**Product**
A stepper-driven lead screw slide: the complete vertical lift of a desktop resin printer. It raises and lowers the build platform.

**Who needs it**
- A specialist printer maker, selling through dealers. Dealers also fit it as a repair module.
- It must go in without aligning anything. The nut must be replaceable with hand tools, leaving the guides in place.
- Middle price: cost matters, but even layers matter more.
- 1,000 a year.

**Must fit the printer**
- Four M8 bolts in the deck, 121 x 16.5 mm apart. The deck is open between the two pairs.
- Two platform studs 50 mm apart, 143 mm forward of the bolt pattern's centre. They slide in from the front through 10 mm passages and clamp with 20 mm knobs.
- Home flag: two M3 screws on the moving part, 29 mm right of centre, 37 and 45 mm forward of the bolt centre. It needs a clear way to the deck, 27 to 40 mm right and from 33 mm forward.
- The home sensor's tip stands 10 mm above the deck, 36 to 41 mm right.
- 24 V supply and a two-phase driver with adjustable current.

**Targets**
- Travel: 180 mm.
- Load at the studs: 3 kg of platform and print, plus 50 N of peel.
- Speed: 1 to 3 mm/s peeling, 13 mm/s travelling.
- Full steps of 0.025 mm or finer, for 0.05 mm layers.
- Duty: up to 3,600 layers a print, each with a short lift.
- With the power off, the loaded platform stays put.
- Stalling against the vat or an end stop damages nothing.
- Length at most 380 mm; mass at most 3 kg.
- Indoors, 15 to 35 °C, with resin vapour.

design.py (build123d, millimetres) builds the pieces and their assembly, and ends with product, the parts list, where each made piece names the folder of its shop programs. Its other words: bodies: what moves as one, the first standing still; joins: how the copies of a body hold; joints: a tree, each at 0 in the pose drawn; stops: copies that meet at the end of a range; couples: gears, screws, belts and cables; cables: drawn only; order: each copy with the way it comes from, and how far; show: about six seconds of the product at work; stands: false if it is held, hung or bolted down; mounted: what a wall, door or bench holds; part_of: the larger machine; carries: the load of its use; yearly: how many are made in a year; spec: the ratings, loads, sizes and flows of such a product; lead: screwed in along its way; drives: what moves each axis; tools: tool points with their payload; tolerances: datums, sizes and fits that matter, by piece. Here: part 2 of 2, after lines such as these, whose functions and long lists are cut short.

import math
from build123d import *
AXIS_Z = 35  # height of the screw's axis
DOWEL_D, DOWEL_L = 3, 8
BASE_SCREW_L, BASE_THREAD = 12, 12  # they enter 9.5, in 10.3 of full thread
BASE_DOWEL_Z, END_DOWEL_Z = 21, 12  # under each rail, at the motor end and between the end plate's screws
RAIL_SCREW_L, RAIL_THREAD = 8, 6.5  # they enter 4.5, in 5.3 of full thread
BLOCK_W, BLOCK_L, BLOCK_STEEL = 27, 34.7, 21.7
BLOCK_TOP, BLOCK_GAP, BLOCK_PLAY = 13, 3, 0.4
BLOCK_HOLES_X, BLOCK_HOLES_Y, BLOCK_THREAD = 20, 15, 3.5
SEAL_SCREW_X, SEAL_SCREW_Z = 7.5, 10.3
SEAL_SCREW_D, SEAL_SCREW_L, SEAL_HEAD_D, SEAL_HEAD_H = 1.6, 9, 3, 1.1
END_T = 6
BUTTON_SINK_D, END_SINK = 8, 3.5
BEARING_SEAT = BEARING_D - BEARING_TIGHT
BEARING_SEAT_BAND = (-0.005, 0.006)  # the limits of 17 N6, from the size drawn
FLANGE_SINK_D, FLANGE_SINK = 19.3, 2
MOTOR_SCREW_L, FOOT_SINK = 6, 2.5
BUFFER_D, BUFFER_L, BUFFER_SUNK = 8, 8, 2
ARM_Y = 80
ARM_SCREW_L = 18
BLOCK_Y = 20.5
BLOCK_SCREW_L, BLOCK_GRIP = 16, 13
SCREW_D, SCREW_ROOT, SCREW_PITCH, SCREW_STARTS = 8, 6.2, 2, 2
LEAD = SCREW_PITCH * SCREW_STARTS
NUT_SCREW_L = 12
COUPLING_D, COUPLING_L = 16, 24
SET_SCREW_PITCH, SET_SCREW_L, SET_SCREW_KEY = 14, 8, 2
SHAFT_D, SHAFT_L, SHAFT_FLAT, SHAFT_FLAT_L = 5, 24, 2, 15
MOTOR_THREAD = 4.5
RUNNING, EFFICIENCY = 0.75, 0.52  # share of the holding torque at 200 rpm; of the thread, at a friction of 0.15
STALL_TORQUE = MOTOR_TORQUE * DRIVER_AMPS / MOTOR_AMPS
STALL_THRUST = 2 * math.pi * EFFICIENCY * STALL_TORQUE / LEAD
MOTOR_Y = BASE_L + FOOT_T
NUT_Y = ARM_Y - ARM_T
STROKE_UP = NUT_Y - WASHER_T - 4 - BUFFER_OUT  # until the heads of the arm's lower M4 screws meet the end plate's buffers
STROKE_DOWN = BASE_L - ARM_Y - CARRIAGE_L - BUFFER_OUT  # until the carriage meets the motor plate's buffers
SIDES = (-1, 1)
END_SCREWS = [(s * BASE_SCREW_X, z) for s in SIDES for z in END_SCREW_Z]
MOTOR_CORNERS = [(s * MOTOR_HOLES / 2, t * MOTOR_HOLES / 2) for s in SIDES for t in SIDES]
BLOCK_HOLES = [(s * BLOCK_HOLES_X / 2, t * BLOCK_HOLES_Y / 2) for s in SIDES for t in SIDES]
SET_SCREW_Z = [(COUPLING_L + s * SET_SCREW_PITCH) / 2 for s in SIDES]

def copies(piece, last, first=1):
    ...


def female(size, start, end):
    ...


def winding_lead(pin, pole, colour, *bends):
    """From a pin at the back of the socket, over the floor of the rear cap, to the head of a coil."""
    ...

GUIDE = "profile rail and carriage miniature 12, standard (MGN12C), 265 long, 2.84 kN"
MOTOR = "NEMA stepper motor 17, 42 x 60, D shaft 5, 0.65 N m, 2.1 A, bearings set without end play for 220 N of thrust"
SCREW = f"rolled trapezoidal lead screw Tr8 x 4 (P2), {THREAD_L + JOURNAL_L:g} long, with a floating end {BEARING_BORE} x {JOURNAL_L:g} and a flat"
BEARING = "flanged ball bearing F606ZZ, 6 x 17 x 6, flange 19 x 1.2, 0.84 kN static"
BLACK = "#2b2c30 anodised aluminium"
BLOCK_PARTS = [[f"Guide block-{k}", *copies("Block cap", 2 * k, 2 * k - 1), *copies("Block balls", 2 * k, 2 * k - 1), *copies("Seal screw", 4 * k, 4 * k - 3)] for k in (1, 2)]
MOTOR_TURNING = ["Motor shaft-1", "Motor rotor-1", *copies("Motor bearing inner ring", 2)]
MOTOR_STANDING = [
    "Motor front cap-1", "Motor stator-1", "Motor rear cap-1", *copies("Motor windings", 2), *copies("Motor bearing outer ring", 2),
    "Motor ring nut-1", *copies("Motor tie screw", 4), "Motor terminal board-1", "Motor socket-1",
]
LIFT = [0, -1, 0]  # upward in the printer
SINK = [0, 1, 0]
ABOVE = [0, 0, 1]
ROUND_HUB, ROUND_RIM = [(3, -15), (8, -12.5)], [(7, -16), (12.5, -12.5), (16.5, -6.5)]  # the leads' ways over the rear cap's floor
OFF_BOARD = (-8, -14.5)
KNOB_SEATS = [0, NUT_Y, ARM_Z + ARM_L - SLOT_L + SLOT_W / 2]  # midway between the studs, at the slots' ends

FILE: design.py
SEAT_WALL = [BEARING_SEAT / 2, AXIS_Z, (END_T - FLANGE_SINK) / 2]
END_DATUMS = [[0, END_DOWEL_Z, 0], SEAT_WALL, [*END_SCREWS[0], END_T - END_SINK / 2]]  # the end plate's face on the base, its bearing seat and a counterbore

product = {
    "name": "Stepper lead screw slide for a resin printer",
    "part_of": "resin printer",
    "yearly": 1000,
    "pieces": {
        "Base": {"folder": "base", "material": "aluminium 6063-T6", "finish": BLACK},
        "End plate": {"folder": "end_plate", "material": "aluminium 6061-T6", "finish": "#d0304a anodised aluminium"},
        "Motor plate": {"folder": "motor_plate", "material": "aluminium 6061-T6", "finish": BLACK},
        "Carriage": {"folder": "carriage", "material": "aluminium 6061-T6", "finish": BLACK},
        "Arm": {"folder": "arm", "material": "aluminium 6061-T6", "finish": BLACK},
        "Nut": {"folder": "nut", "material": "brass C360", "finish": "brass"},
        "Lead screw": {"bought": SCREW, "material": "stainless steel 304", "finish": "stainless steel", "grams": 79},
        "Rail": {"bought": GUIDE, "material": "bearing steel", "finish": "blackened steel", "grams": 172},
        "Guide block": {"bought": GUIDE, "material": "bearing steel", "finish": "ground steel", "grams": 27,
                        "threads": [female(3, [x, y, BLOCK_TOP], [x, y, BLOCK_TOP - BLOCK_THREAD]) for x, y in BLOCK_HOLES]
                        + [female(SEAL_SCREW_D, *[[s * SEAL_SCREW_X, t * y, SEAL_SCREW_Z] for y in (BLOCK_STEEL / 2, BLOCK_L / 2 - SEAL_SCREW_L - 1)]) for s in SIDES for t in SIDES]},
        "Block cap": {"bought": GUIDE, "material": "acetal (POM)", "finish": "black plastic", "grams": 1.5},  # its end seal is rubber
        "Block balls": {"bought": GUIDE, "material": "bearing steel", "finish": "ground steel", "grams": 1.3},
        "Seal screw": {"bought": GUIDE, "material": "stainless steel 304", "finish": "stainless steel", "grams": 0.15,
                       "threads": [{**female(SEAL_SCREW_D, [0, 0, 0], [0, 0, -SEAL_SCREW_L]), "male": True}]},
        "End bearing outer ring": {"bought": BEARING, "material": "bearing steel", "finish": "ground steel", "grams": 5.3},
        "End bearing inner ring": {"bought": BEARING, "material": "bearing steel", "finish": "ground steel", "grams": 1.2},
        "Coupling": {"bought": f"rigid shaft coupling 5 x 8, {COUPLING_D} x {COUPLING_L}, for two M4 set screws, 1 N m", "material": "aluminium 6061-T6", "finish": BLACK, "grams": 10,
                     "threads": [female(4, [COUPLING_D / 2, 0, z], [bore / 2, 0, z]) for bore, z in zip((SHAFT_D, SCREW_D), SET_SCREW_Z)]},
        "Motor front cap": {"bought": MOTOR, "material": "die-cast aluminium", "finish": "aluminium", "grams": 29,
                            "threads": [female(3, [x, y, 0], [x, y, -MOTOR_THREAD]) for x, y in MOTOR_CORNERS]},
        "Motor stator": {"bought": MOTOR, "material": "laminated steel", "finish": "black paint", "grams": 240},
        "Motor rear cap": {"bought": MOTOR, "material": "die-cast aluminium", "finish": "aluminium", "grams": 28},
        "Motor windings": {"bought": MOTOR, "material": "copper", "finish": "copper", "grams": 20},
        "Motor shaft": {"bought": MOTOR, "material": "stainless steel 303", "finish": "ground steel", "grams": 12},
        "Motor rotor": {"bought": MOTOR, "material": "laminated steel", "finish": "steel", "grams": 130},  # its two discs are magnets
        "Motor bearing outer ring": {"bought": MOTOR, "material": "bearing steel", "finish": "ground steel", "grams": 6.5},
        "Motor bearing inner ring": {"bought": MOTOR, "material": "bearing steel", "finish": "ground steel", "grams": 2},
        "Motor ring nut": {"bought": MOTOR, "material": "steel", "finish": "blackened steel", "grams": 3.4},
        "Motor tie screw": {"bought": MOTOR, "material": "steel", "finish": "zinc steel", "grams": 3},
        "Motor terminal board": {"bought": MOTOR, "material": "FR4", "finish": "green plastic", "grams": 0.3},
        "Motor socket": {"bought": MOTOR, "material": "PA6", "finish": "white plastic", "grams": 0.4},  # PA66 with tinned brass pins
        "Rail screw": {"bought": f"ISO4762 M3x{RAIL_SCREW_L}", "finish": "blackened steel"},
        "Block screw": {"bought": f"ISO4762 M3x{BLOCK_SCREW_L}", "finish": "blackened steel"},
        "Arm screw": {"bought": f"ISO4762 M4x{ARM_SCREW_L}", "finish": "blackened steel"},
        "Nut screw": {"bought": f"ISO4762 M3x{NUT_SCREW_L}", "finish": "blackened steel"},
        "Motor screw": {"bought": f"ISO4762 M3x{MOTOR_SCREW_L}", "finish": "blackened steel"},
        "Plate screw": {"bought": f"ISO7380 M4x{BASE_SCREW_L}", "finish": "blackened steel"},
        "Set screw": {"bought": f"ISO4026 M4x{SET_SCREW_L}", "finish": "blackened steel"},
        "Spring washer": {"bought": "spring lock washer M4, DIN 7980, square section, 4.1 x 7 x 1.2", "material": "spring steel", "finish": "blackened steel", "grams": 0.19},
        "Dowel": {"bought": f"ISO2338 {DOWEL_D}x{DOWEL_L}"},
        "Buffer": {"bought": f"polyurethane round cord {BUFFER_D}, 85 Shore A, cut {BUFFER_L} long", "material": "polyurethane rubber", "finish": "black plastic", "grams": 0.5},
    },
    "bodies": {
        "frame": ["Base-1"],
        "carriage": ["Carriage-1", "Arm-1", "Nut-1", *BLOCK_PARTS[0], *BLOCK_PARTS[1], *copies("Block screw", 8), *copies("Arm screw", 5),
                     *copies("Spring washer", 5), *copies("Nut screw", 4), *copies("Dowel", 4, 3)],
        "screw": ["Lead screw-1", "Coupling-1", *copies("Set screw", 2), "End bearing inner ring-1", *MOTOR_TURNING],
    },
    "joins": [
        *[[name, "Base-1", "press"] for name in copies("Dowel", 2) + copies("Dowel", 6, 5)],
        *[[name, "Carriage-1", "press"] for name in copies("Dowel", 4, 3)],
        ["End bearing outer ring-1", "End plate-1", "press"],
        # Polyurethane adhesive
        *[[name, "Motor plate-1", "glue"] for name in copies("Buffer", 2)],
        *[[name, "End plate-1", "glue"] for name in copies("Buffer", 4, 3)],
        # Medium threadlocker, which a key undoes; the rail, block, nut, motor and plate screws have it too
        *[[name, "Coupling-1", "glue"] for name in copies("Set screw", 2)],
    ],
    "tolerances": {"End plate": {"datums": END_DATUMS, "features": [{"at": SEAT_WALL, "size": list(BEARING_SEAT_BAND)}]}},
    "joints": [
        {"name": "lift", "type": "slide", "on": "frame", "moves": "carriage", "at": [0, ARM_Y + BLOCK_Y, AXIS_Z], "axis": LIFT, "range": [-STROKE_DOWN, STROKE_UP]},
        {"name": "screw", "type": "hinge", "on": "frame", "moves": "screw", "at": [0, MOTOR_Y, AXIS_Z], "axis": LIFT},
    ],
    # Buffers end the stroke both ways; the printer uses 180 mm of it and keeps clear of them
    "stops": [
        {"joint": "lift", "at": STROKE_UP, "between": ["Arm screw-1", "Buffer-3"]},
        {"joint": "lift", "at": -STROKE_DOWN, "between": ["Carriage-1", "Buffer-1"]},
    ],
    "couples": [{"follows": "screw", "drive": "lift", "ratio": -360 / LEAD, "between": ["Lead screw-1", "Nut-1"], "starts": SCREW_STARTS}],
    # At the driver's setting: 0.16 N m running at 200 rpm, 0.22 N m at stall
    "drives": [{"joint": "lift", "by": ["Motor stator-1", "Motor rotor-1"], "rated": math.floor(RUNNING * STALL_THRUST), "peak": math.floor(STALL_THRUST), "speed": 13, "brake": False}],
    "tools": [{"on": "Arm-1", "at": KNOB_SEATS, "payload_kg": 3}],
    # Supply: the printer's 24 V, 3 A rail feeds its own two-phase chopper driver, set to 0.7 A a phase (1 A peak) and no higher; its power switch and the driver's enable stop the axis
    # The driver's cable ends in the motor's keyed JST PH socket (2 A a pin), under the rear cap: as on stock stepper leads, pins 1 and 4 feed phase A, pins 3 and 6 phase B
    # The module has no brake, encoder, fan or switch; fuse, home sensor and flag are the printer's. The four leads below lie inside the motor.
    "cables": [
        winding_lead(1, 5, "black", OFF_BOARD),
        winding_lead(4, 7, "green", *ROUND_HUB),
        winding_lead(3, 6, "red"),
        winding_lead(6, 0, "blue", *ROUND_RIM),
    ],
    "order": [
        {"put": ["Base-1"]},
        {"put": copies("Dowel", 2), "from": SINK, "travel": 15},
        {"put": copies("Dowel", 6, 5), "from": LIFT, "travel": 15},
        {"put": copies("Rail", 2), "from": ABOVE, "travel": 20},
        {"put": copies("Rail screw", 20), "from": ABOVE, "travel": 25},
        *[{"put": parts, "from": LIFT, "travel": 130} for parts in BLOCK_PARTS],  # each block runs off its arbor onto the rail's end
        {"group": "carriage", "steps": [{"put": ["Carriage-1"]}, {"put": copies("Dowel", 4, 3), "from": LIFT, "travel": 15}]},
        {"put": ["@carriage"], "from": ABOVE, "travel": 30},
        {"put": copies("Block screw", 8), "from": ABOVE, "travel": 60},
        {"put": ["Arm-1"], "path": [[0, -15, 0], [0, 0, 75]]},
        {"put": copies("Spring washer", 5), "from": LIFT, "travel": 15},
        {"put": copies("Arm screw", 5), "from": LIFT, "travel": 30},
        {"group": "drive", "steps": [
            {"put": ["Motor plate-1"]},
            {"put": MOTOR_STANDING + MOTOR_TURNING, "from": SINK, "travel": 35},
            {"put": copies("Motor screw", 4), "from": LIFT, "travel": 15},
            {"put": copies("Buffer", 2), "from": LIFT, "travel": 15},
            {"put": ["Coupling-1"], "from": LIFT, "travel": 25},
            {"put": ["Set screw-1"], "from": [1, 0, 0], "travel": 15},
            {"put": ["Lead screw-1"], "from": LIFT, "travel": 20},  # until it stands on the motor's shaft
            {"put": ["Set screw-2"], "from": [1, 0, 0], "travel": 15},
        ]},
        {"put": ["@drive"], "from": SINK, "travel": 290},
        {"put": copies("Plate screw", 8, 5), "from": SINK, "travel": 20},
        {"put": ["Nut-1"], "from": LIFT, "travel": 100, "lead": LEAD, "at": [0, NUT_Y, AXIS_Z]},
        {"put": copies("Nut screw", 4), "from": LIFT, "travel": 20},
        {"group": "end", "steps": [{"put": ["End plate-1"]}, {"put": copies("Buffer", 4, 3), "from": SINK, "travel": 15}, {"put": ["End bearing outer ring-1", "End bearing inner ring-1"], "from": LIFT, "travel": 15}]},
        {"put": ["@end"], "from": LIFT, "travel": 25},
        {"put": copies("Plate screw", 4), "from": LIFT, "travel": 20},
    ],
    "show": [
        {"move": {"lift": 5 - STROKE_DOWN}, "seconds": 2},
        {"move": {"lift": 15 - STROKE_DOWN}, "seconds": 0.5},
        {"move": {"lift": 6 - STROKE_DOWN}, "seconds": 0.4},
        {"move": {"lift": 16 - STROKE_DOWN}, "seconds": 0.5},
        {"move": {"lift": 7 - STROKE_DOWN}, "seconds": 0.4},
        {"move": {"lift": STROKE_UP - 5}, "seconds": 2.6},
    ],
    "carries": [{"on": ["Arm-1"], "newtons": 80, "way": SINK}],  # 3 kg and 50 N of peel
    "stands": False,
    "mounted": ["Motor plate-1"],
    "spec": {
        "grams": 2720,
        "volts": 24,
        "work": [{"drive": "screw", "by": "motor", "out": "lift", "travel": STROKE_UP + STROKE_DOWN, "newtons": 80, "rated": math.floor(RUNNING * STALL_TORQUE)}],
        "loads": [{"on": "Arm-1", "newtons": 80, "way": SINK, "at": KNOB_SEATS}],
    },
}
